**Hand-over: foldable octocopter frame**

The customer films and surveys from a van, and sometimes flies a spraying rig. They want a foldable octocopter frame with body, arms, landing gear and power wiring. Motors, controllers, propellers, packs and autopilot are theirs.

- Opposite motor axes 1270 mm apart, for propellers up to 18 inches.
- Payload 11 kg, hung centrally on two 12 mm round rails at 155 mm centres, which their gimbals already fit. Take-off mass 17 kg.
- Twice hover thrust, 42 N at every motor.
- A 2 g landing at 17 kg that touches down on one end of the landing gear.
- At least 280 mm free under the rails when standing.
- Frame mass 2.0 kg.
- Folded, without packs, propellers and payload: within 1450 x 520 x 150 mm. Folding is by hand, without tools, and the motors stay wired.
- A damaged arm or leg is changed in the field with hexagon keys, without soldering.
- Motors up to 60 mm across, on M3 screws: crosses of 16, 19 and 25 mm or a 27 mm triangle.
- Two 22.2 V packs in parallel, 1.2 kg each, with QS8 connectors. Eight 40 A controllers with XT60 plugs. Their figures are 125 A in hover and 320 A at most.
- A 4 mm aerial mast that lies down for transport.
- The pilot must tell front from rear in the air.
- Outdoor use, on wet grass and in dust.

We expect 300 a year. It sells in the middle of the market: price counts, but so does the feel of the joints.

The maker is a small firm for unmanned aircraft. It has the usual machining, routing, printing and bonding in house. Outside suppliers cover castings, sheet metal, mouldings, rubber, composites, springs, plating and standard parts.

The designer's answer:

**What the brief loads**

1. **Flight.** Hover takes 17 x 9.81 / 8 = 21 N a rotor, so the arms are sized for 42 N. Neighbouring motors stand 2 x 635 x sin 22.5° = 486 mm apart, which leaves 29 mm between 457 mm propellers.

2. **Landing.** At 2 g each side takes 17 x 9.81 = 167 N. On the tip of a skid, 220 mm from its leg, that is 37 N m across the leg's hinge. This sizes the landing gear, not standing.

**Eight arms into a flat bundle**

3. **Arms fold in their own plane.** Folded downward, a side arm hangs more than 600 mm below its hinge, against 150 mm allowed. Plug-in arms pack smallest, but sixteen power leads would have to be parted each time.

4. **They fold into a left and a right bundle.** The end arms' pivots are 24 mm apart and the tubes are 25 mm thick, so these arms can't swing toward each other. The side arms go first, by 20°, then the end arms by 64°. The length stays near the open span; the width is what shrinks.

**A body that is hollow where the arms turn**

5. **Two plates, 2.5 mm thick and 30 mm apart.** The gap takes the arms' 28.6 mm collars with 0.7 mm above and below. One 5 mm plate has 5³/12 = 10 mm⁴ of bending inertia per mm of width. The pair has about 2 x 2.5 x 16.25² = 1320 mm⁴, provided that something carries the shear between them. Six tenoned webs do that. They are bonded to the lower plate only, so the top lifts off.

6. **Plates and webs are glass-epoxy laminate.** It bears at least 240 MPa and doesn't short a chafed lead, as carbon would. Phenolic laminate is cheaper and would save 0.1 kg, but its 100 to 150 MPa are too little for the 136 MPa at full thrust. A landing on one end is still the weakest point of this design; see the check. A 2.5 mm aluminium frame stiffens the top plate round its opening.

**Arms without play at the motor**

7. **A wedge lock, 55 mm from the pivot.** A plain cross pin with 0.1 mm of play there would give 0.1 x 599/55 = 1.1 mm at the motor. Instead, a tongue on the tube enters a tapered slot, 10° a flank. A knurled screw draws it home, and five turns free it. An O-ring squeezed by 17 % keeps the screw from shaking loose.

8. **The lock and the pivot carry thrust as a couple.** The lock takes 42 x 599/55 = 457 N and the pivot 415 N. The pivot's share rests on a nylon washer, which bears on about 43 mm² beside the pin's open seat, at 10 MPa. A wave washer gives the hinge drag.

9. **Carbon tube, 25 x 23 mm.** Outside the lock it bends with 42 N x 0.54 m = 23 N m. Over 435 mm³ that is 52 MPa. A 20 x 18 mm tube has half the second moment of area (2700 against 5440 mm⁴), so the motor would move twice as far.

10. **Clamped motor mounts.** A cap and a cradle grip the tube, so each motor is levelled before the screws are tightened. Slots and holes in the motor plate take all the screw patterns. The two front mounts are orange and the rest black.

**Legs that clear a gimbal and lie flat**

11. **Two folding legs.** Fixed legs would leave the frame 420 mm high in the van. Each leg leans 15° and swings up by 75°. A detent pin through both cheeks of its bracket locks it down or up.

12. **The hinge is sized by the tip landing.** The cheeks are 26.8 mm apart between centres, so each takes 36.7/0.0268 = 1370 N. With a 5 mm lever this bends the 6 mm pivot pin to about 330 MPa, so it is 7075 aluminium, which yields at about 500 MPa. Where it leaves its socket, the 20 x 18 mm leg bends with 35.5 N m along the skid and 12 N m across it, 37.4 N m together. Over 270 mm³ that is 139 MPa.

13. **The leg is clamped, the skid bonded.** One screw frees a broken leg with its skid. Only this clamp's friction resists the twist of a tip landing, 36.7 x sin 15° = 9.5 N m; its grip has to be worked out before release. Glass-filled nylon tees join leg and skid.

14. **Rails in rubber.** At 2 g a rail carries 108 N midway between hangers 196 mm apart: 5.3 N m / 88 mm³ = 60 MPa. Tight grommets hold it lengthwise with an estimated 290 N in all, against 216 N of payload at 2 g.

**Current through moving joints**

15. **One hub of two brass bars.** Each arm's two 14 AWG leads run past the pivot and through the tube to an XT60 socket at the mount. They bend no tighter than three diameters. Set screws hold them in the hub, so an arm comes off with a key.

16. **Two QS8 plugs hang behind the body.** Together they bear 220 A, and 360 A peak. There is no fuse, because it would stop every rotor in flight; pulling both plugs cuts everything. Nobody can pull them in the air, though, where a short between chafed leads could start a fire. So before release each arm's plus lead needs a fuse of its own at the hub, which stops one rotor of eight; its rating, above the 40 A peak, and the room and mass it takes have to be worked out, and the fuse tested. The packs ride on two plates above the body, on 25 mm posts that leave room for fingers at the lock screws.

**Making, at 300 a year**

- Body plates and webs: routed from glass-epoxy sheet, without tooling. Motor, controller and battery plates and the hub insulator: the same way, from phenolic sheet. The reinforcing frame and the folding fixtures likewise, from 6061 sheet.
- Hub bars: sawn from brass flat, drilled, tapped and gold plated.
- Roots, collars, lock holders, mounts, brackets, leg sockets, hangers and the aerial's base and socket: milled 6061, anodised. Dies wouldn't pay, and the bores need accuracy.
- Pivot pins, lock screws and leg pins: turned. Posts: cut from 6.35 mm bar and tapped.
- Tee halves and skid bumpers: moulded, 1200 of each a year. One tee shape serves as both halves.
- Hub base and cover: nylon powder printed, for their undercuts and lead holes at one set a frame.
- Limit shims: die cut from rubber sheet.
- Bought: carbon tubes, screws, washers, detent pins, spring pins, grommets, straps, plugs and sockets.

**Assembly and service**

1. Bond collar and root on each tube; a tang in a notch sets their angle. Level and clamp the mount, and fit the leads and socket.
2. Screw brackets and posts to the lower plate. Build the legs, set the skids parallel and pin them in.
3. Fit hangers and hub, with the battery leads already soldered to the bars. Tie the leads and fit their plugs.
4. Lay in the folding fixtures and the arms, drop in the pivot pins, clamp the leads and snap on the hub's cover.
5. Slide the lock holders over the tongues. Bond in the webs.
6. Screw on the prepared top plate, then add lock screws, battery plates and rails.

For repair, an arm folded by 10° draws out lengthwise with its pin, once two pivot screws are out and its leads are loosed.

**Check against the brief**

- 1270 mm and 18 inch propellers: met, 29 mm between tips.
- 42 N at every motor: met by estimate. The tubes take 52 MPa, where woven carbon bears some 400 MPa along its fibres, and the lower plate takes 136 MPa against a strength of at least 240 MPa, 1.8 times as much.
- 11 kg payload, 17 kg take-off: the rails, 12 mm thick at 155 mm centres as the gimbals need, bear it, at 60 MPa against the same 400 MPa. The grommets' grip is to be tested, and so are the plates, which take half of 136, 68 MPa, in hover.
- 2 g landing on one end: **missed** in the plates. Half of the 37 N m at a bracket bends the lower plate on either side of it. Over some 60 mm of width, 60 x 2.5²/6 = 62 mm³, that is about 295 MPa against some 340 MPa in bending, before the screw holes and the leg's sideways load are counted. How to spread this load into both plates has to be worked out, and the model doesn't have it yet. The frame shouldn't fly until it does. Legs and tees are to be tested.
- 280 mm under the rails: met, 329 mm below the hangers.
- 2.0 kg: **missed**, about 2.4 kg estimated with hub, plugs and sockets, and some 0.35 kg more with the leads. With payload and packs, that leaves only about 0.85 kg of the 17 kg for motors, controllers, propellers and autopilot. With its leads the frame is 0.75 kg too heavy, and the arms' fuses will add to that. The milled mounts and roots weigh only about 0.45 kg together, so other parts have to be lightened too before release, and their strength worked out again. Even at 2.0 kg only 17 - 11 - 2.4 - 2.0 = 1.6 kg is left, under 200 g for each motor with its controller and propeller, which is hardly enough for 42 N; would the buyer give up payload for that, and for what lightening can't save? The model has neither the arms' fuses nor any of this lightening yet.
- Folded size: met, 1322 x 462 x about 120 mm with 60 mm motors on and an aerial mast up to 130 mm long.
- Folding by hand, still wired: met. Only drag holds a folded arm, so a hook-and-loop strap for each bundle comes in the box. The detent pins come right out and can be dropped, so each needs a lanyard, which isn't in the model yet. The leads' bending life is to be tested.
- Arm or leg changed with keys, no soldering: met for the leg. An arm takes no other tool, but its plus lead is clamped under the hub's cover, whose rear end lies about 10 mm under the top plate with 6 mm above it. Whether the cover comes out without lifting that plate is to be tested.
- Motor patterns and 60 mm motors: met. The slots take screws from 8 to 12.5 mm off the axis for the crosses, and the triangle's three at 15.6 mm. The clamp starts 31.5 mm from the axis, and the motor reaches 30 mm.
- Packs and controllers: the connectors are met on rating. The plugs bear 220 A against 125 A in hover and 360 A against 320 A at peak; each arm's socket bears 30 A against 16 A, and 60 A against 40 A. The hub's heating is to be tested.
- Folding 4 mm mast: met, in a socket that swings forward by 90°. Front marking: by two orange mounts, not yet shown to be enough; the range at which a pilot can tell them is to be tested.
- Outdoor use: metals are coated or stainless and the hub sheds rain, but nothing is sealed; to be tested.
- Mid-market price: not costed. Feel of the joints: the wedges take up play and the wave washers give drag, but how that feels has to be tried on a built frame.

design.py (build123d, millimetres) builds the pieces and their assembly, and ends with product, the parts list, where each made piece names the folder of its shop programs. Its other words: bodies: what moves as one, the first standing still; joins: how the copies of a body hold; joints: a tree, each at 0 in the pose drawn; holds_by: the pair that keeps a setting, or hand, or load; flexible: thin and springy; stops: copies that meet at the end of a range; cables: drawn only; order: each copy with the way it comes from, and how far; show: about six seconds of the product at work; carries: the load of its use; yearly: how many are made in a year; spec: the ratings, loads, sizes and flows of such a product; tools: tool points with their payload. Part 1 of 2:

FILE: design.py
"""Folding octocopter frame, 1270 mm: eight carbon arms on a two-plate body, folding legs, gimbal rails and a power hub."""
from collections import namedtuple
from math import acos, asin, atan2, cos, degrees, hypot, radians, sin, sqrt, tan

from build123d import *


# Screws. Those without a lock nut or O-ring are set with a reusable thread lock. M2.5 is tightened to 0.4 N m, M3 to 0.7.
# Set screws take 0.3, and screws that bear on nylon (tees, hub) 0.15 more than the drag of their lock nuts.
M25, M3, M4 = 2.5, 3, 4
PITCH = {M25: 0.45, M3: 0.5, M4: 0.7}
CLEAR = {M25: 2.8, M3: 3.3, M4: 4.4}
SINK_D = 5.6  # head of ISO 10642 M2.5
NUT_FLATS, NUT_H = 5.5, 2.4  # hexagon of an M3 nut
LOCKNUTS = {M3: (NUT_FLATS, NUT_H, 5.2, 4), M4: (7, 3.2, 6.6, 5)}  # ISO 10511: flats and height of the hexagon, diameter and height of the collar
SET_SCREW_L, SET_SCREW_KEY = 3, 1.5  # ISO 4026 M3
LEAD_IN = 0.4

# Centre plates. An outline is one quarter, from the x axis to the y axis.
SHEET, THIN_SHEET = 2.5, 1.5
PLATE_X, PLATE_Y = 209 / 2, 301 / 2
GAP = 30
INSIDE, OUTSIDE = GAP / 2, GAP / 2 + SHEET  # faces of the plates, from the arms' plane
FLANK = [(101.5, 19), (PLATE_X, 25), (PLATE_X, 38), (100, 48)]
TOP_OUTLINE = [*FLANK, (82, 70), (61, 131), (22, PLATE_Y)]
LOWER_OUTLINE = [*FLANK, (86, 66), (86, 83), (91, 91), (91, 104), (42, 144), (22, PLATE_Y)]
PLATE_CORNER, WINDOW_CORNER = 5, 3
END_WINDOW = [(9, 97), (40, 98), (37, 108), (19, 121), (9, 119)]
SLIM_WINDOW = [(37, 65), (62, 62), (65, 70), (41, 76)]
SIDE_WINDOW = [(44, 16), (68, 16), (68, 38), (44, 38)]  # top plate only, under the battery plates
LOWER_WINDOW = [(42, 22), (54, 22), (54, 36), (42, 36)]  # lower plate only, clear of the load path from rails to legs
CORNER_WINDOW = [(46, 83), (72, 78), (62, 106), (47, 112)]  # lower plate only
CENTRE_HOLE = 30

# Reinforcing frame round the top plate's opening
FRAME_T, FRAME_CORNER, FRAME_BEVEL = 2.5, 8, 1
FRAME_OUTLINE = [(38, 44), (29, 72), (20, 86)]
OPENING = [(18.5, 20), (21.5, 34), (21.5, 58), (11, 62), (0, 57)]
OPENING_CORNER = 5
FRAME_SCREW = (29.5, 44)

# Arms
WHEELBASE = 1270
ARM_D, ARM_BORE = 25, 23
ARM_SPACING = 45
END_PIVOT, SIDE_PIVOT = (12, 78), (33, 15)

# Pivots
PIN_D, PIN_PLAY = 5, 0.05
PIN_FLANGE_D, PIN_FLANGE_T = 9, 1.8
PIN_THREAD = 7
FIXTURE_T, FIXTURE_W, FIXTURE_EYE, FIXTURE_SEAT, FIXTURE_FILLET = 2.5, 7, 12, 1, 3.5
FIXTURE_KNEE, FIXTURE_SEAT_D, FIXTURE_HOLE = (24, 44), 5.1, 3.2
DRAW_ANGLE = 10  # the seats are open this way: folded so far, an arm draws out with its pin once two screws are out and its leads are loosed
WASHER_D, WASHER_BORE, WASHER_T, WAVE_T = 10, 5.3, 1, 0.5  # the wave washer presses in a gap of 0.7; it is drawn flat
PIN_L = GAP - FIXTURE_T + FIXTURE_SEAT

# Shear webs, which carry the arms' moments between the plates
Web = namedtuple("Web", "length tenons notches")  # from the inner end: the lower and the upper tenons; the notches' middle, edge, length and depth
END_WEB, END_WEB_Y = Web(58, [(20, 33, 46), (7, 38, 50)], [(0, -1, 22, 3), (23, 1, 16, 2)]), 72
SIDE_WEB, SIDE_WEB_AT, SIDE_WEB_SPLAY = Web(37, [(9, 29), (5, 29)], [(15, 1, 8, 2)]), (7, 21.5), 7  # from the arm's pivot and heading
TENON_L, TENON_PLAY, RELIEF_D = 7, 0.1, 1.7

# Slit sockets with a fork, for the arms and the legs. The origin is the pivot
SOCKET_START, SOCKET_FLOOR, SOCKET_WALL, EAR_FILLET, GLUE_GAP = 8, 11, 1.5, 2.5, 0.1
Grip = namedtuple("Grip", "end play slit ear_l ear_t reach screw")  # the mouth, the bore's play, the slit; the ear's length and thickness; its tip and its screw, beyond the barrel
ROOT_GRIP = Grip(34, GLUE_GAP, 1, 9, 10, 7.2, 3.7)
Fork = namedtuple("Fork", "inner outer r tail pin way way_r")  # between and over the lugs, their radius, their run behind the pivot, its hole; the way through the floor
ROOT_FORK = Fork(15, GAP - 2 * (FIXTURE_T + WASHER_T), 6, 0, PIN_D, 19, 6)

# Arm locks: a dovetail tongue on the tube, a holder between the plates and a knurled screw
LOCK_ALONG, LOCK_ACROSS = 55, 20.5
COLLAR_L, COLLAR_D, COLLAR_FILLET = 10, 28.6, 2.6
TANG_W, TANG_FLAT, TANG_KEY, TANG_PLAY = 9, 13.8, 3, 0.1  # the collar's tang bottoms in a notch of the root, which sets its station and its angle
DOVETAIL_T, DOVETAIL_ANGLE = 6.2, 10  # thickness at the screw, slope of each flank
TONGUE_END, SLOT_END = 22, 22.6  # centres of the round ends
DOG_D, DOG_L, DOG_HOLE, DOG_SINK = 1.8, 2, 3.4, 1.6  # the hole meets the screw's cone where it is plain, under the thread's root
DOG_DRAW = 0.5  # the hole lies this far toward the tube: the screw's cone bears on one side and draws the wedge home, wherever within 0.3 it seats
HOLDER_NOSE_R, HOLDER_COLUMN_R, HOLDER_COLUMN = 4, 3.2, (5.5, 26.5)
HOLDER_THREAD = 6.5
KNOB_D, KNOB_H, KNOB_NECK_D, KNOB_NECK_H, KNOB_LIFT, KNOB_EDGE = 12, 5.5, 8, 2, 1.2, 0.6
KNOB_KEY, KNOB_KEY_DEPTH = 3, 3  # hexagon socket
KNOB_RELIEF_D, KNOB_RELIEF_L, KNOB_LAND_D = 3, 2, 5
KNOB_RING_CORD, KNOB_HOLE = 1.5, 5.5  # an O-ring in the thread's relief, squeezed by 17 % in the top plate's hole, keeps the knob from shaking loose
LOCK_TURNS, LOCK_OUT_TURNS = 5, 18  # until the arm is free; until the screw leaves its thread
SHIM_W, SHIM_H, SHIM_T, SHIM_R = 10, 16, 2, 1.5
POST_D, POST_THREAD, POST_EDGE, POST_X = 6.35, 8.5, 0.3, (76, 97)  # 1/4 inch bar; a folded side arm lies on the inner post with the flat of its tang

# Motor mounts. The origin is where the motor's axis meets the tube's.
CLAMP_X, CLAMP_WALL = (-71.5, -31.5), 3  # the clamp clears a motor of 60 diameter
CLAMP_HALF, CLAMP_SPLIT, CLAMP_GAP = 14.3, 4, 0.8
CLAMP_SCREW_X, CLAMP_SCREW_Y, BOSS_R, BOSS_FILLET, BOSS_FOOT = (-65.5, -37.5), 15.6, 3.3, 2.5, -6
CAP_LEDGE, CAP_RELIEF_R, CAP_BEVEL = 8.5, 2.6, 3.5
CAP_SLOTS, CAP_SLOT_PITCH, CAP_SLOT_L, CAP_SLOT_W, CAP_SLOT_X = 4, 8.5, 16, 3.2, -52.5
PLATFORM_T, PLATFORM_CORNER = 2.5, 6
PLATFORM_OUTLINE = [(22.5, 0), (25, 8), (19, 21.5), (-17, 22)]
RIB_END, RIB_H = -19, 3
PLATFORM_EYE, PLATFORM_EYE_AT = 10, (10, 9.5)  # lightening holes
NOTCH_X, NOTCH_W, NOTCH_R = -35.5, 15.8, 3.3  # leaves the tube's end open for the power leads and the controller's signal lead
KEEL_X, KEEL_D, KEEL_H = (-65, -39), 6, 3
BELLY_L, BELLY_W, BELLY_R = 18, 18, 6.5  # lightening window between the keel posts
MOTOR_PLATE_OUTLINE = [(23, 0), (25.5, 8), (20, 22), (8, 23.5), (-1, 19.5), (-9, 23), (-18, 23), (-31, 12)]
MOTOR_CENTRE, MOTOR_CROSS, MOTOR_TRIANGLE = 9, (16, 25), 27  # M3 motor patterns: 16, 19 and 25 crosswise, 27 as a triangle
MOTOR_WINDOW_X, MOTOR_WINDOW_L, MOTOR_WINDOW_W = -19.5, 15, 5.2
MOTOR_PLATE_SCREWS = [(x, y) for x in (-16, 15) for y in (-17.5, 17.5)]
TRAY_OUTLINE, TRAY_CORNER = [(-21, 14), (-32, 14), (-44, 8), (-66, 8), (-72, 12), (-92, 12)], 4
XT60_X, XT60_CUTOUT = -27, (7.8, 15.2, 1.7)  # the socket is screwed on the controller plate, mouth down, clear of the motor's screws and leads
TRAY_SLOT_AT, TRAY_SLOT = (-82, 6.5), (12, 3.6)
TUBE_STOP = CLAMP_X[1] - CLAMP_WALL
PLATFORM_UNDER = CLAMP_SPLIT - PLATFORM_T
TRAY_TOP = -CLAMP_HALF - KEEL_H

# Battery plates. The origin is in the middle of the plate.
BATTERY_X = 57
BATTERY_OUTLINE = [(29, 36), (16, 54), (-18, 54), (-26, 42), (-26, 24), (-29, 18)]
BATTERY_POSTS = [(x, side * y) for x, y in ((-13, 46), (20, 22)) for side in (-1, 1)]  # the outer posts leave finger room round the lock screws
BATTERY_POST_D, BATTERY_POST_H, BATTERY_THREAD = 6.35, 25, 7.5  # 1/4 inch bar
KEYHOLE_D, KEYHOLE_SLIDE = 5.2, 5  # slacken four screws and the plate slides off
STRAP_SLOT, STRAP_AT = (20, 3.2), (-2, 26.5)
EDGE_SLOT, EDGE_SLOT_X = (14, 3.2), 24

# Folding antenna base
MAST_Y = -95
MAST_BASE_W, MAST_BASE_L, MAST_FORK, MAST_FLOOR, MAST_CHEEK_R = 16, 16, 9, 4.5, 5
MAST_SOCKET_W, MAST_SOCKET_T, MAST_SOCKET_L, MAST_D, MAST_DEPTH = 8, 8, 12, 4, 8
MAST_HEAD_HOLE = 6.2  # the hinge screw's head passes one cheek and presses the socket on the other; a lock nut keeps the setting
MAST_SCREW_Y = 4.5
MAST_SET_Z = 8.5  # a set screw holds the mast and its heading
MAST_HINGE_Z = MAST_FLOOR + MAST_SOCKET_T / 2

# Gimbal rails: 12 at 155 centres
RAIL_D, RAIL_BORE, RAIL_L, RAIL_X, RAIL_DROP = 12, 10, 460, 155 / 2, 16
HANGER_Y, HANGER_T, HANGER_R, HANGER_FOOT, HANGER_SCREW, HANGER_THREAD = 98, 6, 12.5, 22, 7.5, 4.2
GROMMET_HOLE, GROMMET_GROOVE, GROMMET_D, GROMMET_LIP, GROMMET_RECESS = 16, 2, 21, 2, 21.6
GROMMET_BORE = 11  # the rail squeezes the grommet's wall by 20 %: the four grip with some 290 N, against a payload of 108 N
END_CAP_WALL, END_CAP_L, END_CAP_BORE = 1, 12, 11.4

# Landing gear
LEG_D, LEG_BORE, LEG_L, LEG_LEAN = 20, 18, 300, 15
LEG_PIVOT_X, LEG_PIVOT_DROP = 104, 36
LEG_FORK, LEG_PLAY = Fork(13, 20.4, 8, 18, 6, 14, 5.6), 0.2
LEG_GRIP = Grip(44, 0.05, 2, 19, 16, 4.5, 1)  # the leg is only clamped: a stiff ear with its screw close to the tube, and a slit that stays open
LEG_WASHER_D, LEG_WASHER_BORE, LEG_WASHER_T = 12, 6.4, 1.6
LEG_PIN_HEAD_D, LEG_PIN_HEAD_T, LEG_PIN_END = 9, 1.5, 2
CLIP_GROOVE, CLIP_D, CLIP_T, CLIP_PLAY = 5, 11, 0.7, 0.1  # DIN 6799
# The bracket is a clevis in one piece. A 2 g landing at 17 kg on the skids' tips puts 37 N m across it: 1370 N on a cheek, 330 MPa in the pivot pin, 500 N on a screw.
BRACKET_X, BRACKET_T, CHEEK_T = (40, 71, 106), 6, 3  # heel, start and end of the pad
BRACKET_NECK, BRACKET_NECK_R, BRACKET_SCREW_Y = 16, 3.5, 10
BRACKET_WINDOW, BRACKET_WINDOW_R = (11, 14), 3.5
BRACKET_HEEL_X = 44.5  # the heel screw lengthens the lever that takes the leg's moment
CHEEK_OUTLINE, CHEEK_FILLET = [(-19, -17, 4.5), (7, -7, 7), (11.5, 18, 6)], 6.5  # from the pivot; the inner edge runs straight up past the rail
STOP_D, STOP_L, STOP_WALL, STOP_SLOT, STOP_TAPER, STOP_ALONG = 4, 30, 0.8, 0.48, 0.75, 14  # spring pins that the socket's tail meets, leg down and leg up
DETENT_D, DETENT_GRIP, DETENT_TIP, DETENT_HOLE = 5, 30, 6, 5.1  # a detent pin through both cheeks locks the leg down or up
DETENT_RADII = (20, 9.5)  # from the pivot, down and up; while the leg is down its tail covers the idle hole
DETENT_BALL = 2  # the sprung ball stands 0.45 out behind the far cheek and gives way at a pull of 15 N; it is drawn pressed in
DETENT_SHOULDER, DETENT_SHOULDER_T = 8, 2
DETENT_HEAD, DETENT_TAB_T, DETENT_EYE, DETENT_EYE_Z, DETENT_RING, DETENT_WIRE = 10, 3, 2.4, 7.3, 22, 1.5
SKID_D, SKID_BORE, SKID_L, SLEEVE_D, SLEEVE_L = 12, 10, 440, 14, 200
TEE_L, TEE_H, TEE_WALL, TEE_FLOOR, TEE_PLAY, TEE_FILLET = 44, 42, 2.4, 10.5, 0.2, 0.8
DRAFT, SHUT_OFF = 1, 3  # the second where the mould's halves close on each other
TEE_SCREW_Y, TEE_SCREW_Z, TEE_FLANGE, TEE_BOSS_R, TEE_NUT_DEPTH = 15.7, (14, 35), 3.5, 4.8, 1.2
BUMPER_D, BUMPER_MOUTH, BUMPER_BORE, BUMPER_WAIST, BUMPER_DEPTH = 22, 16, 11.4, 19, 23  # waist: from the mouth to the widest line
CHEEK_GAP = LEG_FORK.outer + 2 * LEG_WASHER_T + LEG_PLAY
BRACKET_W = CHEEK_GAP + 2 * CHEEK_T
LEG_PIN_L = BRACKET_W + CLIP_T + 2 * CLIP_PLAY + LEG_PIN_END
DETENT_DRAW = DETENT_GRIP + DETENT_TIP + 1
LEG_FOLD = 90 - LEG_LEAN

# Power hub: a minus bar under a plus bar, in a closed housing. The origin is its middle way, in the arms' plane
HUB_Y = 33
BAR_W, BAR_T = 14.29, 6.35  # 9/16 x 1/4 inch flat
HUB_WAYS, WAY_PITCH, WAY_D, WAY_END = 5, 5, 2.6, 3  # each way takes a lead from either side: four for the arms, one for the user's regulator and gimbal
TERMINAL_X, TERMINAL_THREAD = 3.6, 3.6
INLET_Y, INLET_D, INLET_END = (16.5, 25), 4.4, 3.5  # the battery leads' solder holes, minus and plus
FERRULE_D, FERRULE_BORE, FERRULE_L = 2.5, 2.2, 7  # DIN 46228, 2.5 mm2
INSULATOR_T = 1.5
HUB_PLAY, HUB_WALL, HUB_SKIN, HUB_KEY_HOLE = 0.2, 2, 1.2, 3.4
HUB_REAR, HUB_SHOULDER = 33.3, 0.8  # a spigot lines the lower plate's window, so that no lead touches its edge
HUB_EAR, HUB_EAR_R, HUB_EAR_T = (13, 9), 3.5, 2.5
COVER_LIFT, COVER_SKIRT, COVER_RIB = 0.5, 2.3, 2
CATCH_W, CATCH_Z, CATCH_H, CATCH_BARB = 8, -1, 2, 0.5
HUB_TOP, HUB_HALF, HUB_FRONT = INSULATOR_T / 2 + BAR_T, BAR_W / 2 + HUB_PLAY + HUB_WALL, -(HUB_WAYS - 1) / 2 * WAY_PITCH - WAY_END - HUB_PLAY - HUB_WALL

# Leads and plugs
WIRE_D, WIRE_Z = 3.5, 3  # 14 AWG silicone; its height in the hub and in the arm's root
MAIN_D, MAIN_BEND = 6.5, 20  # 8 AWG silicone
TIE_SCREW, TIE_W, TIE_T, TIE_HEAD, TIE_EYE_T = (31, 119), 3.6, 1.2, (6.4, 8.8, 4.6), 1.8
QS8_W, QS8_T, QS8_L, QS8_PITCH, QS8_PIN = 31, 14, 36, 16, 8
QS8_X, QS8_Y, QS8_DROP = 24, 166, 14  # the battery plugs hang on their leads behind the lower plate, where a hand gets round them
XT60_W, XT60_T, XT60_L, XT60_NOSE, XT60_PITCH = 15.6, 8.2, 5.8, 9, 7.2
XT60_FLANGE, XT60_FLANGE_T, XT60_SCREWS = 27, 3, 21

# Heights
SKID_Z = BUMPER_D / 2
LEG_REACH = SOCKET_FLOOR + LEG_L + TEE_FLOOR
LEG_PIVOT_Z = SKID_Z + LEG_REACH * cos(radians(LEG_LEAN))
ARM_Z = LEG_PIVOT_Z + LEG_PIVOT_DROP + OUTSIDE
TOP_Z, UNDER_Z = ARM_Z + OUTSIDE, ARM_Z - OUTSIDE

UP = (Align.CENTER, Align.CENTER, Align.MIN)
DOWN = (Align.CENTER, Align.CENTER, Align.MAX)
FLIP = Rot(180, 0, 0)
CORNERS = [(-1, -1), (1, -1), (1, 1), (-1, 1)]


def polar(r, angle):
    return r * cos(radians(angle)), r * sin(radians(angle))


def four(*points):
    """The points in all four quarters."""
    return [(sx * x, sy * y) for x, y in points for sx, sy in CORNERS]


# hand: 1 if the holder and the root's pinch screw stand on the arm's left; the arm folds away from them.
Arm = namedtuple("Arm", "pivot heading hand tube corner")


def lay_arm(pivot, bearing, sx, sy):
    mx, my = polar(WHEELBASE / 2, bearing)
    dx, dy = mx - pivot[0], my - pivot[1]
    tube = round(hypot(dx, dy) - SOCKET_FLOOR + TUBE_STOP)
    return Arm((sx * pivot[0], sy * pivot[1]), degrees(atan2(sy * dy, sx * dx)), sx * sy, tube, (sx, sy))


END_ARMS = [lay_arm(END_PIVOT, 1.5 * ARM_SPACING, *corner) for corner in CORNERS]
SIDE_ARMS = [lay_arm(SIDE_PIVOT, 0.5 * ARM_SPACING, *corner) for corner in CORNERS]
ARMS = END_ARMS + SIDE_ARMS


def at_pivot(arm, hand=1):
    return Pos(*arm.pivot, ARM_Z) * Rot(0, 0, arm.heading) * (FLIP if hand < 0 else Rot())


def at_holder(arm):
    return at_pivot(arm, arm.hand) * Pos(LOCK_ALONG, 0, 0)


def at_mount(arm):
    return at_pivot(arm) * Pos(SOCKET_FLOOR + arm.tube - TUBE_STOP, 0, 0)


def spot(place, x=0, y=0, z=0):
    return [round(v, 3) for v in (place * Pos(x, y, z)).position]


def way(place, x, y, z):
    return [round(v, 5) for v in (Rot(*place.orientation) * Pos(x, y, z)).position]


COLUMNS = [(side * HOLDER_COLUMN[0], HOLDER_COLUMN[1]) for side in (-1, 1)]
PIVOTS = [arm.pivot for arm in ARMS]
LOCKS = [tuple(spot(at_holder(arm), 0, LOCK_ACROSS)[:2]) for arm in ARMS]
HOLDER_SCREWS = [tuple(spot(at_holder(arm), *column)[:2]) for arm in ARMS for column in COLUMNS]
POSTS = [(side * x, 0) for side in (1, -1) for x in POST_X]
BRACKET_THREADS = [(BRACKET_HEEL_X, 0), *[(x, side * BRACKET_SCREW_Y) for x in POST_X for side in (-1, 1)]]
BRACKET_SCREWS = [(side * x, side * y) for side in (1, -1) for x, y in BRACKET_THREADS]
BATTERY_FEET = [(side * (BATTERY_X + x), side * y) for side in (1, -1) for x, y in BATTERY_POSTS]
MAST_SCREWS = [(0, MAST_Y + side * MAST_SCREW_Y) for side in (-1, 1)]
HANGERS = four((RAIL_X, HANGER_Y))
HANGER_SCREWS = [(x + side * HANGER_SCREW, y) for x, y in HANGERS for side in (-1, 1)]
CLAMP_SCREWS = [(x, side * CLAMP_SCREW_Y) for x in CLAMP_SCREW_X for side in (-1, 1)]
MOTOR_HOLES = [polar(MOTOR_TRIANGLE / sqrt(3), a) for a in (120, 240)]  # the triangle's third screw stands at the end of the front slot
MOTOR_SLOTS = [(polar(MOTOR_CROSS[0] / 2, a), polar(MOTOR_CROSS[1] / 2 if a else MOTOR_TRIANGLE / sqrt(3), a)) for a in (0, 90, 180, 270)]
FIXTURE_SEATS = [(arm.pivot, arm.heading - arm.hand * DRAW_ANGLE) for arm in ARMS if arm.pivot[1] > 0]
END_WEBS = [Rot(0, 0, heading) * Pos(END_WEB_Y, 0) for heading in (90, -90)]
SIDE_WEBS = [Pos(*arm.pivot) * Rot(0, 0, arm.heading) * Pos(SIDE_WEB_AT[0], arm.hand * SIDE_WEB_AT[1]) * Rot(0, 0, arm.hand * SIDE_WEB_SPLAY) for arm in SIDE_ARMS]
LOWER_TENONS, TOP_TENONS = ([place * Pos(x, 0) for web, places in ((END_WEB, END_WEBS), (SIDE_WEB, SIDE_WEBS)) for place in places for x in web.tenons[edge]] for edge in (0, 1))
TEE_SCREWS = [(side * TEE_SCREW_Y, z) for z in TEE_SCREW_Z for side in (-1, 1)]
SHIM_FACE = HOLDER_COLUMN[1] + HOLDER_COLUMN_R + SHIM_T
SEAT_Z = DOG_L + (DOG_HOLE - DOG_D) / 2 - DOG_DRAW  # where the lock screw's cone meets the tongue's hole
KNOB_Z = OUTSIDE + KNOB_LIFT  # from the lock screw's point, which lies in the arms' plane, to its neck
KNOB_RING_Z = OUTSIDE - SHEET / 2
TANG_L = LOCK_ALONG - COLLAR_L / 2 - ROOT_GRIP.end + TANG_KEY
WAYS_Y = [(k - (HUB_WAYS - 1) / 2) * WAY_PITCH for k in range(HUB_WAYS)]
TERMINALS = [(side * TERMINAL_X, y) for y in WAYS_Y for side in (-1, 1)]
HUB_SCREWS = [(side * HUB_EAR[0], HUB_Y + HUB_EAR[1]) for side in (-1, 1)]
TIE_SCREWS = [(side * TIE_SCREW[0], TIE_SCREW[1]) for side in (1, -1)]
TIE_REACH, TIE_DROP = MAIN_D + TIE_HEAD[2] + CLEAR[M4], MAIN_D + (TIE_T + TIE_HEAD[0]) / 2  # from the eye's screw to the middle of the two leads
XT60_HOLES = [(XT60_X, side * XT60_SCREWS / 2) for side in (-1, 1)]

# In the cheeks, from the leg's pivot: the detent pin's holes and the stop pins, leg down and leg up
TAIL_ANGLES = (90 + LEG_LEAN, 180)
DETENT_HOLES = [polar(r, angle) for r, angle in zip(DETENT_RADII, TAIL_ANGLES)]
STOP_R, STOP_ANGLE = hypot(STOP_ALONG, LEG_FORK.r + STOP_D / 2), degrees(atan2(LEG_FORK.r + STOP_D / 2, STOP_ALONG))
LEG_STOPS = [polar(STOP_R, TAIL_ANGLES[0] - STOP_ANGLE), polar(STOP_R, TAIL_ANGLES[1] + STOP_ANGLE)]


def side_fold():
    """A side arm folds until its collar's tang lies on the inner spacer post."""
    dx, dy = POST_X[0] - SIDE_PIVOT[0], -SIDE_PIVOT[1]
    return SIDE_ARMS[2].heading - degrees(atan2(dy, dx) + asin((TANG_FLAT + POST_D / 2) / hypot(dx, dy)))


def end_fold():
    """An end arm folds until its collar lies on the limit shim of the side arm's holder."""
    side = SIDE_ARMS[2].heading
    nx, ny = polar(1, side + 90)
    room = (END_PIVOT[0] - SIDE_PIVOT[0]) * nx + (END_PIVOT[1] - SIDE_PIVOT[1]) * ny - SHIM_FACE
    along, across = LOCK_ALONG + COLLAR_L / 2, COLLAR_D / 2
    return END_ARMS[2].heading - side - degrees(atan2(across, along) - asin(room / hypot(along, across)))


SIDE_FOLD, END_FOLD = round(side_fold(), 1), round(end_fold(), 1)


# Sketches

def rounded(points, radius=None):
    """A polygon with rounded corners; a point's third number is its own radius."""
    area = sum(a[0] * b[1] - a[1] * b[0] for a, b in zip(points, points[1:] + points[:1]))
    with BuildSketch() as sketch:
        Polygon(*[p[:2] for p in (points if area > 0 else points[::-1])], align=None)
        for x, y, *own in points:
            if r := own[0] if own else radius:
                fillet(sketch.vertices().sort_by_distance((x, y, 0))[0], r)
    return sketch.sketch


def about_x(points):
    return points + [(x, -y, *r) for x, y, *r in points[::-1] if y]


def about_both(points):
    return about_x(points + [(-x, y) for x, y in points[::-1] if x])


def dovetail(end):
    """The wedge of tongue and slot, along +x, with a round end about x = end."""
    slope = radians(DOVETAIL_ANGLE)
    half = lambda x: DOVETAIL_T / 2 - (x - LOCK_ACROSS) * tan(slope)
    r, root = half(end) * cos(slope), ARM_D / 2 - 1
    x, y = end + r * sin(slope), r * cos(slope)
    with BuildSketch() as sketch:
        with BuildLine():
            Polyline((x, y), (root, half(root)), (root, -half(root)), (x, -y))
            ThreePointArc((x, -y), (end + r, 0), (x, y))
        make_face()
    return sketch.sketch


def plate_windows(*more):
    return [rounded([(sx * x, sy * y) for x, y in window], WINDOW_CORNER) for window in (END_WINDOW, SLIM_WINDOW, *more) for sx, sy in CORNERS]


def tenon_slots(places):
    """Slots for the webs' tenons; their corners are relieved for the cutter."""
    length, width = TENON_L + TENON_PLAY, SHEET + 2 * TENON_PLAY
    with BuildSketch() as sketch:
        with Locations(*places):
            Rectangle(length, width)
            with GridLocations(length - RELIEF_D, width, 2, 2):
                Circle(RELIEF_D / 2)
    return sketch.sketch


def motor_cutouts():
    """The motor's standard face, the same in the plate and in the platform under it."""
    with BuildSketch() as sketch:
        Circle(MOTOR_CENTRE / 2)
        with Locations(*MOTOR_HOLES):
            Circle(CLEAR[M3] / 2)
        for (x0, y0), (x1, y1) in MOTOR_SLOTS:
            SlotCenterPoint(((x0 + x1) / 2, (y0 + y1) / 2), (x1, y1), CLEAR[M3])
        with Locations((MOTOR_WINDOW_X, 0)):
            SlotOverall(MOTOR_WINDOW_L, MOTOR_WINDOW_W, rotation=90)
    return sketch.sketch


def clamp_plan():
    """A clamp half from above, with its four screw bosses."""
    with BuildSketch() as sketch:
        with Locations((sum(CLAMP_X) / 2, 0)):
            Rectangle(CLAMP_X[1] - CLAMP_X[0], 2 * CLAMP_HALF)
        with Locations(*CLAMP_SCREWS):
            Circle(BOSS_R)
        fillet([v for v in sketch.vertices() if abs(abs(v.Y) - CLAMP_HALF) < 0.01 and CLAMP_X[0] + 0.1 < v.X < CLAMP_X[1] - 0.1], BOSS_FILLET)
    return sketch.sketch


def hub_plan(offset=0, rear=HUB_REAR, corner=HUB_WALL):
    """The hub's housing from above, grown or shrunk all round."""
    with BuildSketch() as sketch:
        with Locations((0, (HUB_FRONT + rear) / 2)):
            Rectangle(2 * (HUB_HALF + offset), rear - HUB_FRONT + 2 * offset)
        if corner + offset > 0:
            fillet(sketch.vertices(), corner + offset)
    return sketch.sketch


def bar_plan(tier, play=0):
    """A bus bar from above, or its pocket. tier 0: minus, 1: plus."""
    return hub_plan(play - HUB_PLAY - HUB_WALL, INLET_Y[tier] + INLET_END + HUB_PLAY + HUB_WALL, 0)


def blind_thread(d, depth):
    """The room of a tapped hole below z = 0: the thread, and the tap drill three pitches deeper."""
    with BuildPart() as room:
        Cylinder(d / 2, depth, align=DOWN)
        Cylinder((d - PITCH[d]) / 2, depth + 3 * PITCH[d], align=DOWN)
    return room.part


# Centre body

def make_top_plate():
    with BuildPart() as plate:
        with BuildSketch():
            add(rounded(about_both(TOP_OUTLINE), PLATE_CORNER))
            add([rounded(about_both(OPENING), OPENING_CORNER), *plate_windows(SIDE_WINDOW), tenon_slots(TOP_TENONS)], mode=Mode.SUBTRACT)
        extrude(amount=SHEET)
        for screw, places in ((M25, HOLDER_SCREWS + BATTERY_FEET + MAST_SCREWS), (M3, PIVOTS + POSTS + four(FRAME_SCREW))):
            with Locations(*places):
                Hole(CLEAR[screw] / 2)
        with Locations(*[(x, y, SHEET) for x, y in LOCKS]):
            CounterSinkHole(KNOB_HOLE / 2, KNOB_HOLE / 2 + LEAD_IN, counter_sink_angle=90)
    return plate.part


def make_lower_plate():
    with BuildPart() as plate:
        with BuildSketch():
            add(rounded(about_both(LOWER_OUTLINE), PLATE_CORNER))
            add([*plate_windows(LOWER_WINDOW, CORNER_WINDOW), tenon_slots(LOWER_TENONS), Pos(0, HUB_Y) * hub_plan(HUB_PLAY - HUB_SHOULDER, corner=WINDOW_CORNER)], mode=Mode.SUBTRACT)
            Circle(CENTRE_HOLE / 2, mode=Mode.SUBTRACT)
        extrude(amount=SHEET)
        for screw, places in ((M25, HOLDER_SCREWS), (M3, PIVOTS + POSTS + BRACKET_SCREWS + HUB_SCREWS), (M4, TIE_SCREWS)):
            with Locations(*places):
                Hole(CLEAR[screw] / 2)
        with Locations(*[(x, y, SHEET) for x, y in HANGER_SCREWS]):
            CounterSinkHole(CLEAR[M25] / 2, SINK_D / 2, counter_sink_angle=90)
    return plate.part


def make_reinforcing_frame():
    with BuildPart() as frame:
        with BuildSketch():
            add(rounded(about_both(FRAME_OUTLINE), FRAME_CORNER))
            add(rounded(about_both(OPENING), OPENING_CORNER), mode=Mode.SUBTRACT)
        extrude(amount=FRAME_T)
        chamfer(frame.edges().group_by(Axis.Z)[-1], FRAME_BEVEL)
        with Locations(*PIVOTS, *four(FRAME_SCREW)):
            Hole(CLEAR[M3] / 2)
    return frame.part


def make_folding_fixture():
    half = [SIDE_PIVOT, FIXTURE_KNEE, END_PIVOT]
    spine = half + [(-x, y) for x, y in half[::-1]]
    with BuildPart() as fixture:
        with BuildSketch() as plan:
            for a, b in zip(spine, spine[1:]):
                with Locations(((a[0] + b[0]) / 2, (a[1] + b[1]) / 2)):
                    Rectangle(hypot(b[0] - a[0], b[1] - a[1]), FIXTURE_W, rotation=degrees(atan2(b[1] - a[1], b[0] - a[0])))
            with Locations(*spine):
                Circle(FIXTURE_EYE / 2)
            fillet([v for v in plan.vertices() if len(plan.edges().filter_by(GeomType.LINE).filter_by(lambda e: e.distance_to(v) < 0.01))], FIXTURE_FILLET)
        extrude(amount=FIXTURE_T)
        with BuildSketch(Plane.XY.offset(FIXTURE_T)):
            with Locations(*[Pos(*pivot) * Rot(0, 0, heading) * Pos(FIXTURE_EYE / 2, 0) for pivot, heading in FIXTURE_SEATS]):
                SlotCenterToCenter(FIXTURE_EYE, FIXTURE_SEAT_D)
        extrude(amount=-FIXTURE_SEAT, mode=Mode.SUBTRACT)
        with Locations(*[pivot for pivot, _ in FIXTURE_SEATS]):
            Hole(FIXTURE_HOLE / 2)
    return fixture.part


def shear_web(web):
    """It lies flat, x along the plates. The notches clear the folding fixture and screw heads."""
    with BuildPart() as plate:
        with BuildSketch():
            Rectangle(web.length, GAP, align=(Align.MIN, Align.CENTER))
            with Locations(*[(x, edge * INSIDE) for edge, tenons in zip((-1, 1), web.tenons) for x in tenons]):
                RectangleRounded(TENON_L, 2 * SHEET, LEAD_IN)
                with GridLocations(TENON_L + RELIEF_D, 1, 2, 1):
                    Circle(RELIEF_D / 2, mode=Mode.SUBTRACT)
            for x, edge, length, depth in web.notches:
                with Locations((x, edge * INSIDE)):
                    RectangleRounded(length, 2 * depth, RELIEF_D / 2, mode=Mode.SUBTRACT)
        extrude(amount=SHEET)
    return plate.part


def make_end_web():
    return shear_web(END_WEB)


def make_side_web():
    return shear_web(SIDE_WEB)


def tapped_post(d, length, screw, thread):
    """A round post along z, tapped from both ends."""
    with BuildPart() as post:
        Cylinder(d / 2, length, align=UP)
        chamfer(post.edges().filter_by(GeomType.CIRCLE), POST_EDGE)
        with Locations(Pos(0, 0, length), FLIP):
            add(blind_thread(screw, thread), mode=Mode.SUBTRACT)
    return post.part


def make_pivot_pin():
    with BuildPart() as pin:
        add(tapped_post(PIN_D - PIN_PLAY, PIN_L, M3, PIN_THREAD))
        with BuildSketch(Plane.XY.offset(PIN_L)):
            Circle(PIN_FLANGE_D / 2)
            Circle(M3 / 2, mode=Mode.SUBTRACT)
        extrude(amount=-PIN_FLANGE_T)
        Hole((M3 - PITCH[M3]) / 2)
    return pin.part


def make_spacer_post():
    return tapped_post(POST_D, GAP, M3, POST_THREAD)


def make_lock_holder():
    (cx, cy), back = HOLDER_COLUMN, HOLDER_COLUMN[1] + HOLDER_COLUMN_R
    flank = degrees(atan2(cy - LOCK_ACROSS, cx) - acos((HOLDER_NOSE_R - HOLDER_COLUMN_R) / hypot(cx, cy - LOCK_ACROSS)))
    (nx, ny), (tx, ty) = polar(HOLDER_NOSE_R, flank), polar(HOLDER_COLUMN_R, flank)
    with BuildPart() as holder:
        with BuildSketch():
            with BuildLine():
                ThreePointArc((-nx, LOCK_ACROSS + ny), (0, LOCK_ACROSS - HOLDER_NOSE_R), (nx, LOCK_ACROSS + ny))
                for s in (-1, 1):
                    Line((s * nx, LOCK_ACROSS + ny), (s * (cx + tx), cy + ty))
                    ThreePointArc((s * (cx + tx), cy + ty), (s * (cx + HOLDER_COLUMN_R), cy), (s * cx, back))
                Line((-cx, back), (cx, back))
            make_face()
        extrude(amount=INSIDE, both=True)
        extrude(Plane.YZ * dovetail(SLOT_END), amount=GAP, both=True, mode=Mode.SUBTRACT)
        with Locations((0, LOCK_ACROSS)):
            Hole(M4 / 2)
        with Locations(*[Pos(x, y) * end * Pos(0, 0, INSIDE) for x, y in COLUMNS for end in (Rot(), FLIP)]):
            add(blind_thread(M25, HOLDER_THREAD), mode=Mode.SUBTRACT)
    return holder.part


def lock_screw_profile():
    """Radius and height, from the point to the crown."""
    head, low, high = KNOB_Z + KNOB_NECK_H, KNOB_RING_Z - KNOB_RELIEF_L / 2, KNOB_RING_Z + KNOB_RELIEF_L / 2
    return [(DOG_D / 2 - 0.3, 0), (DOG_D / 2, 0.3), (DOG_D / 2, DOG_L), (M4 / 2, DOG_L + (M4 - DOG_D) / 2),
            (M4 / 2, low), (KNOB_RELIEF_D / 2, low), (KNOB_RELIEF_D / 2, high), (KNOB_LAND_D / 2, high), (KNOB_LAND_D / 2, KNOB_Z),
            (KNOB_NECK_D / 2, KNOB_Z), (KNOB_NECK_D / 2, head), (KNOB_D / 2 - KNOB_EDGE, head), (KNOB_D / 2, head + KNOB_EDGE),
            (KNOB_D / 2, head + KNOB_H - KNOB_EDGE), (KNOB_D / 2 - KNOB_EDGE, head + KNOB_H)]


def make_lock_screw():
    profile = lock_screw_profile()
    crown = profile[-1][1]
    with BuildPart() as screw:
        with BuildSketch(Plane.XZ):
            Polygon((0, 0), *profile, (0, crown), align=None)
        revolve(axis=Axis.Z)
        with Locations((0, 0, crown)):
            Hole(KNOB_KEY / 2, KNOB_KEY_DEPTH + 1)
        with BuildSketch(Plane.XY.offset(crown)):
            RegularPolygon(KNOB_KEY / 2, 6, major_radius=False)
        extrude(amount=-KNOB_KEY_DEPTH, mode=Mode.SUBTRACT)
    return screw.part


def make_limit_shim():
    with BuildPart() as shim:
        with BuildSketch():
            RectangleRounded(SHIM_W, SHIM_H, SHIM_R)
        extrude(amount=SHIM_T)
    return shim.part


# Arms

def barrel_r(tube):
    return tube / 2 + SOCKET_WALL


def pinch_screw(tube, grip):
    return grip.end - grip.ear_l / 2, barrel_r(tube) + grip.screw


def slit_socket(tube, grip, fork):
    """Grips a tube along +x and turns about z."""
    r = barrel_r(tube)
    with BuildPart() as socket:
        with BuildSketch(Plane.YZ.offset(grip.end)):
            Circle(r)
        extrude(amount=-grip.end - fork.tail - 2 * fork.r)
        with BuildPart(mode=Mode.INTERSECT):
            with BuildSketch(Plane.XY.offset(fork.inner / 2), Plane.XY.offset(-fork.outer / 2)):
                with Locations((-fork.tail, 0)):
                    Circle(fork.r)
                    Rectangle(fork.tail + SOCKET_START, 2 * fork.r, align=(Align.MIN, Align.CENTER))
            extrude(amount=(fork.outer - fork.inner) / 2)
            with Locations((SOCKET_START, 0)):
                Box(grip.end, 2 * tube, 2 * tube, align=(Align.MIN, Align.CENTER, Align.CENTER))
        with BuildSketch(Plane.YZ.offset(grip.end)) as eared:
            Circle(r)
            RectangleRounded(r + grip.reach, grip.ear_t, 1.5, align=(Align.MIN, Align.CENTER))
            fillet([v for v in eared.vertices() if abs(hypot(v.X, v.Y) - r) < 0.01 and v.X > 0], EAR_FILLET)
        extrude(amount=-grip.ear_l)
        with Locations(Plane.YZ.offset(grip.end)):
            CounterSinkHole((tube + grip.play) / 2, (tube + grip.play) / 2 + LEAD_IN, grip.end - SOCKET_FLOOR, counter_sink_angle=90)
        with BuildSketch(Plane.YZ.offset(SOCKET_START)):
            RectangleRounded(fork.way, fork.inner, fork.way_r)
        extrude(amount=SOCKET_FLOOR - SOCKET_START, mode=Mode.SUBTRACT)
        with Locations((SOCKET_START, 0)):
            Box(grip.end, r + grip.reach, grip.slit, align=(Align.MIN, Align.MIN, Align.CENTER), mode=Mode.SUBTRACT)
        with Locations(pinch_screw(tube, grip)):
            Hole(M3 / 2)
            Cylinder(CLEAR[M3] / 2, r, align=UP, mode=Mode.SUBTRACT)
        Hole(fork.pin / 2)
    return socket.part


def make_arm_root():
    with BuildPart() as root:
        add(slit_socket(ARM_D, ROOT_GRIP, ROOT_FORK))
        with Locations((ROOT_GRIP.end, 0)):
            Box(TANG_KEY, ARM_D, TANG_W + TANG_PLAY, align=(Align.MAX, Align.MAX, Align.CENTER), mode=Mode.SUBTRACT)
    return root.part


def make_lock_collar():
    with BuildSketch() as face:
        Circle(COLLAR_D / 2)
        add(dovetail(TONGUE_END))
        fillet([v for v in face.vertices() if abs(hypot(v.X, v.Y) - COLLAR_D / 2) < 0.01 and v.X > 0], COLLAR_FILLET)
    with BuildPart() as collar:
        extrude(Plane.YZ * face.sketch, amount=COLLAR_L / 2, both=True)
        with BuildSketch(Plane.YZ.offset(-COLLAR_L / 2)):
            Rectangle(TANG_FLAT, TANG_W, align=(Align.MAX, Align.CENTER))
            Circle(COLLAR_D / 2, mode=Mode.INTERSECT)
        extrude(amount=-TANG_L)
        with Locations(Plane.YZ.offset(COLLAR_L / 2)):
            CounterSinkHole((ARM_D + GLUE_GAP) / 2, (ARM_D + GLUE_GAP) / 2 + LEAD_IN, counter_sink_angle=90)
        with Locations(*[Pos(0, LOCK_ACROSS - DOG_DRAW) * side * Pos(0, 0, SEAT_Z + DOG_SINK) for side in (Rot(), FLIP)]):
            CounterSinkHole(DOG_HOLE / 2, DOG_HOLE / 2 + DOG_SINK, counter_sink_angle=90)
    return collar.part


def make_mount_body():
    rib_w = CLAMP_HALF - NOTCH_W / 2
    with BuildPart() as body:
        with Locations((sum(CLAMP_X) / 2, 0, CLAMP_SPLIT)):
            Box(CLAMP_X[1] - CLAMP_X[0], 2 * CLAMP_HALF, CLAMP_HALF + CLAMP_SPLIT, align=DOWN)
        chamfer(body.edges().filter_by(Axis.X).group_by(Axis.Z)[0], CLAMP_HALF + BOSS_FOOT)
        extrude(Pos(0, 0, BOSS_FOOT) * clamp_plan(), amount=CLAMP_SPLIT - BOSS_FOOT)
        platform = rounded(about_x([*PLATFORM_OUTLINE, (CLAMP_X[1] + 1, CLAMP_HALF, BOSS_FILLET), (CLAMP_X[1] - 1, CLAMP_HALF, 0)]), PLATFORM_CORNER)
        extrude(Pos(0, 0, PLATFORM_UNDER) * platform, amount=PLATFORM_T)
        with BuildSketch(Plane.XY.offset(PLATFORM_UNDER)):
            with Locations(*[(CLAMP_X[1], side * (CLAMP_HALF - rib_w / 2)) for side in (-1, 1)]):
                SlotOverall(2 * (RIB_END - CLAMP_X[1]), rib_w)
        extrude(amount=-RIB_H)
        with Locations(*[(x, 0, -CLAMP_HALF) for x in KEEL_X]):
            Cylinder(KEEL_D / 2, KEEL_H, align=DOWN)
        with BuildSketch(Plane.YZ.offset(CLAMP_X[0])):
            Circle(ARM_D / 2)
            Rectangle(ARM_D, ARM_D, align=(Align.CENTER, Align.MIN))
        extrude(amount=TUBE_STOP - CLAMP_X[0], mode=Mode.SUBTRACT)
        with BuildSketch(Plane.XY.offset(PLATFORM_UNDER)):
            with Locations((NOTCH_X, 0)):
                RectangleRounded(RIB_END - NOTCH_X, NOTCH_W, NOTCH_R, align=(Align.MIN, Align.CENTER))
        extrude(amount=-ARM_D, mode=Mode.SUBTRACT)
        with BuildSketch():
            with Locations((sum(KEEL_X) / 2, 0)):
                RectangleRounded(BELLY_L, BELLY_W, BELLY_R)
        extrude(amount=-CLAMP_HALF, mode=Mode.SUBTRACT)
        extrude(Pos(0, 0, PLATFORM_UNDER) * motor_cutouts(), amount=PLATFORM_T, mode=Mode.SUBTRACT)
        with Locations(*about_x([PLATFORM_EYE_AT])):
            Hole(PLATFORM_EYE / 2)
        with Locations(*CLAMP_SCREWS, *MOTOR_PLATE_SCREWS, *[(x, 0) for x in KEEL_X]):
            Hole(M25 / 2)
    return body.part


def make_mount_cap():
    foot = CLAMP_SPLIT + CLAMP_GAP
    with BuildPart() as cap:
        with Locations((sum(CLAMP_X) / 2, 0, foot)):
            Box(CLAMP_X[1] - CLAMP_X[0], 2 * CLAMP_HALF, CLAMP_HALF - foot, align=UP)
        chamfer(cap.edges().group_by(Axis.Z)[-1].sort_by(Axis.X)[1:], CAP_BEVEL)
        extrude(Pos(0, 0, foot) * clamp_plan(), amount=CAP_LEDGE - foot)
        with BuildSketch(Plane.YZ.offset(CLAMP_X[0])):
            Circle(ARM_D / 2)
        extrude(amount=TUBE_STOP - CLAMP_X[0], mode=Mode.SUBTRACT)
        with BuildSketch(Plane.XY.offset(foot)):
            with Locations((CAP_SLOT_X, 0)), GridLocations(CAP_SLOT_PITCH, 1, CAP_SLOTS, 1):
                SlotOverall(CAP_SLOT_L, CAP_SLOT_W, rotation=90)
        extrude(amount=CLAMP_HALF, mode=Mode.SUBTRACT)
        with Locations(*[(x, y, CLAMP_HALF) for x, y in CLAMP_SCREWS]):
            CounterBoreHole(CLEAR[M25] / 2, CAP_RELIEF_R, CLAMP_HALF - CAP_LEDGE)
    return cap.part


def make_motor_plate():
    with BuildPart() as plate:
        with BuildSketch():
            add(rounded(about_x(MOTOR_PLATE_OUTLINE), PLATFORM_CORNER))
            add(motor_cutouts(), mode=Mode.SUBTRACT)
        extrude(amount=SHEET)
        with Locations(*[(x, y, SHEET) for x, y in MOTOR_PLATE_SCREWS]):
            CounterSinkHole(CLEAR[M25] / 2, SINK_D / 2, counter_sink_angle=90)
    return plate.part


def make_controller_plate():
    with BuildPart() as plate:
        with BuildSketch():
            add(rounded(about_x(TRAY_OUTLINE), TRAY_CORNER))
            with Locations(*about_x([TRAY_SLOT_AT])):
                SlotOverall(*TRAY_SLOT, mode=Mode.SUBTRACT)
            with Locations((XT60_X, 0)):
                RectangleRounded(*XT60_CUTOUT, mode=Mode.SUBTRACT)
        extrude(amount=THIN_SHEET)
        with Locations(*[(x, 0) for x in KEEL_X], *XT60_HOLES):
            Hole(CLEAR[M25] / 2)
    return plate.part


# On top

def make_battery_plate():
    with BuildPart() as plate:
        with BuildSketch():
            add(rounded(about_x(BATTERY_OUTLINE), PLATE_CORNER))
            with Locations(*about_x([STRAP_AT])):
                SlotOverall(*STRAP_SLOT, mode=Mode.SUBTRACT)
            with Locations((EDGE_SLOT_X, 0)):
                SlotOverall(*EDGE_SLOT, rotation=90, mode=Mode.SUBTRACT)
            with Locations(*[(x - KEYHOLE_SLIDE / 2, y) for x, y in BATTERY_POSTS]):
                SlotCenterToCenter(KEYHOLE_SLIDE, CLEAR[M25], mode=Mode.SUBTRACT)
            with Locations(*[(x - KEYHOLE_SLIDE, y) for x, y in BATTERY_POSTS]):
                Circle(KEYHOLE_D / 2, mode=Mode.SUBTRACT)
        extrude(amount=THIN_SHEET)
    return plate.part


def make_battery_post():
    return tapped_post(BATTERY_POST_D, BATTERY_POST_H, M25, BATTERY_THREAD)


def make_antenna_base():
    with BuildPart() as base:
        Box(MAST_BASE_W, MAST_BASE_L, MAST_HINGE_Z + MAST_CHEEK_R, align=UP)
        fillet(base.edges().filter_by(Axis.X).group_by(Axis.Z)[-1], MAST_CHEEK_R)
        with Locations((0, 0, MAST_FLOOR)):
            Box(MAST_FORK, MAST_BASE_L, MAST_BASE_L, align=UP, mode=Mode.SUBTRACT)
        with GridLocations(1, 2 * MAST_SCREW_Y, 1, 2):
            Hole(M25 / 2)
        with Locations(Pos(0, 0, MAST_HINGE_Z) * Rot(0, 90, 0)):
            Hole(CLEAR[M3] / 2)
            Cylinder(MAST_HEAD_HOLE / 2, MAST_BASE_W, align=UP, mode=Mode.SUBTRACT)
    return base.part


def make_mast_socket():
    """The round corner lets it fold forward; the square heel stops it upright."""
    t = MAST_SOCKET_T / 2
    with BuildPart() as socket:
        extrude(Plane.YZ * rounded([(-t, -t, t), (t, -t, 0), (t, MAST_SOCKET_L), (-t, MAST_SOCKET_L)], 1.5), amount=MAST_SOCKET_W / 2, both=True)
        with Locations(Rot(0, 90, 0)):
            Hole(CLEAR[M3] / 2)
        with Locations((0, 0, MAST_SOCKET_L)):
            Hole(MAST_D / 2, MAST_DEPTH)
        with Locations(Pos(0, 0, MAST_SET_Z) * Rot(-90, 0, 0)):
            Cylinder(M3 / 2, t, align=UP, mode=Mode.SUBTRACT)
    return socket.part


# Underneath

def make_rail_hanger():
    foot = HANGER_FOOT / 2
    x, z = polar(HANGER_R, degrees(atan2(RAIL_DROP, foot) - acos(HANGER_R / hypot(foot, RAIL_DROP))))
    with BuildPart() as hanger:
        with BuildSketch(Plane.XZ):
            with BuildLine():
                Polyline((x, z), (foot, RAIL_DROP), (-foot, RAIL_DROP), (-x, z))
                ThreePointArc((-x, z), (0, -HANGER_R), (x, z))
            make_face()
        extrude(amount=HANGER_T / 2, both=True)
        with Locations(*[Rot(angle, 0, 0) * Pos(0, 0, HANGER_T / 2) for angle in (90, -90)]):
            CounterBoreHole(GROMMET_HOLE / 2, GROMMET_RECESS / 2, (HANGER_T - GROMMET_GROOVE) / 2)
        with Locations(*[(side * HANGER_SCREW, 0, RAIL_DROP) for side in (-1, 1)]):
            add(blind_thread(M25, HANGER_THREAD), mode=Mode.SUBTRACT)
    return hanger.part

def make_leg_bracket():
    """A pad under the lower plate, a heel that runs inboard and two cheeks. The origin is the leg's pivot."""
    heel, start, end = (x - LEG_PIVOT_X for x in BRACKET_X)
    top, under, heel_r = LEG_PIVOT_DROP, LEG_PIVOT_DROP - BRACKET_T, BRACKET_HEEL_X - BRACKET_X[0]
    side_view = [*CHEEK_OUTLINE, (end, top), (heel, top), (heel, under), (CHEEK_OUTLINE[0][0], under, CHEEK_FILLET)]
    plan = [(BRACKET_W, BRACKET_W / 2), (start, BRACKET_W / 2), (start, BRACKET_NECK / 2, BRACKET_NECK_R), (heel, heel_r, BRACKET_NECK_R)]
    with BuildPart() as bracket:
        extrude(Plane.XZ * rounded(side_view), amount=BRACKET_W / 2, both=True)
        extrude(rounded(about_x(plan)), amount=top, both=True, mode=Mode.INTERSECT)
        with Locations((0, 0, under)):
            Box(-2 * start, CHEEK_GAP, 2 * top, align=DOWN, mode=Mode.SUBTRACT)
        with BuildSketch(Plane.XY.offset(under)):
            with Locations((sum(POST_X) / 2 - LEG_PIVOT_X, 0)):
                RectangleRounded(*BRACKET_WINDOW, BRACKET_WINDOW_R)
        extrude(amount=BRACKET_T, mode=Mode.SUBTRACT)
        for d, places in ((M3, BRACKET_THREADS), (CLEAR[M3], [(x, 0) for x in POST_X])):
            with Locations(*[(x - LEG_PIVOT_X, y, top) for x, y in places]):
                Hole(d / 2, BRACKET_T)
        for d, places in ((LEG_FORK.pin, [(0, 0)]), (DETENT_HOLE, DETENT_HOLES), (STOP_D, LEG_STOPS)):
            with Locations(Plane.XZ), Locations(*places):
                Hole(d / 2)
    return bracket.part


def make_leg_pin():
    """It stands on its point."""
    with BuildPart() as pin:
        Cylinder((LEG_FORK.pin - PIN_PLAY) / 2, LEG_PIN_L, align=UP)
        chamfer(pin.edges().sort_by(Axis.Z)[0], LEAD_IN)
        with Locations((0, 0, LEG_PIN_L)):
            Cylinder(LEG_PIN_HEAD_D / 2, LEG_PIN_HEAD_T, align=UP)
        with BuildSketch(Plane.XY.offset(LEG_PIN_END)):
            Circle(LEG_FORK.pin / 2)
            Circle(CLIP_GROOVE / 2, mode=Mode.SUBTRACT)
        extrude(amount=CLIP_T + CLIP_PLAY, mode=Mode.SUBTRACT)
    return pin.part


def make_leg_socket():
    with BuildPart() as socket:
        add(slit_socket(LEG_D, LEG_GRIP, LEG_FORK))
        with Locations(*[(-r, 0) for r in DETENT_RADII]):
            Hole(DETENT_HOLE / 2)
    return socket.part


def drafted(points, height, draft):
    """A prism on a tee half's parting face."""
    with BuildPart() as prism:
        extrude(Plane.YZ * rounded(points), amount=height, taper=draft)
    return prism.part


def tee_block(bottom=-SLEEVE_D, draft=SHUT_OFF):
    return drafted([(-TEE_L / 2, bottom), (TEE_L / 2, bottom), (TEE_L / 2, TEE_H), (-TEE_L / 2, TEE_H)], LEG_D, draft)


def tee_bores():
    with BuildPart() as bores:
        Cylinder((LEG_D + GLUE_GAP) / 2, TEE_H, align=UP)
        add(tee_block(TEE_FLOOR - TEE_PLAY, DRAFT), mode=Mode.INTERSECT)
        Cone(SLEEVE_D / 2 - TEE_WALL - 1, LEG_BORE / 2, TEE_FLOOR + TEE_PLAY, align=UP)
        Cylinder((SLEEVE_D + GLUE_GAP) / 2, TEE_L, rotation=(90, 0, 0))
        add(tee_block(), mode=Mode.INTERSECT)
    return bores.part


def make_skid_tee():
    """One of two like shells: four screws hold them flange on flange, and the leg and the skid are bonded between them."""
    leg, skid = LEG_D / 2 + TEE_WALL, SLEEVE_D / 2 + TEE_WALL
    edge, top = TEE_SCREW_Y + TEE_BOSS_R, TEE_SCREW_Z[1] + TEE_BOSS_R
    with BuildPart() as tee:
        with BuildSketch(Plane.XZ):
            Polygon((0, 0), (SLEEVE_D / 2, 0), (leg, TEE_FLOOR), (leg, TEE_H - 1), (leg - 1, TEE_H), (0, TEE_H), align=None)
        revolve(axis=Axis.Z)
        Cylinder(skid, TEE_L, rotation=(90, 0, 0))
        add(tee_block(), mode=Mode.INTERSECT)
        add(drafted([(-edge, 0), (edge, 0), (edge, top, TEE_BOSS_R), (-edge, top, TEE_BOSS_R)], TEE_FLANGE, DRAFT))
        fillet(tee.edges().filter_by(lambda edge: edge.is_interior), TEE_FILLET)
        add(tee_bores(), mode=Mode.SUBTRACT)
        with Locations(Plane.YZ), Locations(*TEE_SCREWS):
            Hole(CLEAR[M3] / 2)
        with BuildSketch(Plane.YZ.offset(TEE_FLANGE)):
            with Locations(*TEE_SCREWS):
                RegularPolygon((NUT_FLATS + TEE_PLAY) / 2, 6, major_radius=False, rotation=30)
        extrude(amount=-TEE_NUT_DEPTH, mode=Mode.SUBTRACT)
    return tee.part


def make_skid_bumper():
    r = BUMPER_D / 2
    with BuildPart() as bumper:
        with BuildSketch(Plane.XZ):
            with BuildLine():
                Polyline((0, BUMPER_WAIST + r), (0, BUMPER_DEPTH), (BUMPER_BORE / 2, BUMPER_DEPTH), (BUMPER_BORE / 2, 0.8), (BUMPER_BORE / 2 + 0.8, 0), (BUMPER_MOUTH / 2, 0))
                TangentArc((r, BUMPER_WAIST), (BUMPER_MOUTH / 2, 0), tangent=(0, -1))
                TangentArc((r, BUMPER_WAIST), (0, BUMPER_WAIST + r), tangent=(0, 1))
            make_face()
        revolve(axis=Axis.Z)
    return bumper.part


# Power hub

def bus_bar(tier):
    """It lies as in the hub; the set screws come from the face that looks away from the other bar."""
    pole = 2 * tier - 1
    with BuildPart() as bar:
        extrude(Pos(0, 0, pole * (HUB_TOP - BAR_T / 2)) * bar_plan(tier), amount=BAR_T / 2, both=True)
        with Locations(*[Pos(0, y, pole * WIRE_Z) * Rot(0, 90, 0) for y in WAYS_Y]):
            Hole(WAY_D / 2)
        with Locations(*[(x, y, pole * (HUB_TOP - TERMINAL_THREAD / 2)) for x, y in TERMINALS]):
            Cylinder(M3 / 2, TERMINAL_THREAD, mode=Mode.SUBTRACT)
        with Locations((0, INLET_Y[tier])), GridLocations(2 * TERMINAL_X, 1, 2, 1):
            Hole(INLET_D / 2)
    return bar.part


def make_minus_bar():
    return bus_bar(0)


def make_plus_bar():
    return bus_bar(1)


def make_hub_insulator():
    with BuildPart() as insulator:
        extrude(bar_plan(0), amount=INSULATOR_T)
    return insulator.part


def make_hub_base():
    """The walls hold each lead by its insulation. The minus bar's screws are reached from below."""
    floor = -HUB_TOP - HUB_SKIN
    with BuildPart() as base:
        extrude(Pos(0, 0, -INSIDE) * hub_plan(), amount=INSIDE + HUB_TOP)
        extrude(Pos(0, 0, -OUTSIDE) * hub_plan(-HUB_SHOULDER, corner=WINDOW_CORNER), amount=SHEET)
        chamfer(base.edges().group_by(Axis.Z)[0], LEAD_IN)
        with BuildSketch(Plane.XY.offset(-INSIDE)):
            with Locations((0, HUB_EAR[1])):
                SlotCenterToCenter(2 * HUB_EAR[0], 2 * HUB_EAR_R)
        extrude(amount=HUB_EAR_T)
        extrude(Pos(0, 0, floor) * hub_plan(-HUB_WALL, corner=WINDOW_CORNER), amount=-OUTSIDE, mode=Mode.SUBTRACT)
        for tier, level in enumerate((-HUB_TOP, INSULATOR_T / 2 - HUB_PLAY)):
            extrude(Pos(0, 0, level) * bar_plan(tier, HUB_PLAY), amount=2 * HUB_TOP, mode=Mode.SUBTRACT)
        with BuildSketch(Plane.XY.offset(floor)):
            with Locations(*[(0, y) for y in INLET_Y]):
                SlotCenterToCenter(2 * TERMINAL_X, MAIN_D + HUB_PLAY)
            with Locations(*TERMINALS):
                Circle(HUB_KEY_HOLE / 2)
        extrude(amount=-2 * floor, mode=Mode.SUBTRACT)
        with Locations(*[Pos(0, y, pole * WIRE_Z) * Rot(0, 90, 0) for y in WAYS_Y for pole in (-1, 1)]):
            Hole((WIRE_D + HUB_PLAY) / 2)
        with Locations(*[(0, y, CATCH_Z) for y in (HUB_FRONT, HUB_REAR)]):
            Box(CATCH_W + 2 * HUB_PLAY, 2 * (CATCH_BARB + HUB_PLAY), CATCH_H + 2 * HUB_PLAY, align=DOWN, mode=Mode.SUBTRACT)
        with Locations(*[(x, y - HUB_Y) for x, y in HUB_SCREWS]):
            Hole(CLEAR[M3] / 2)
    return base.part
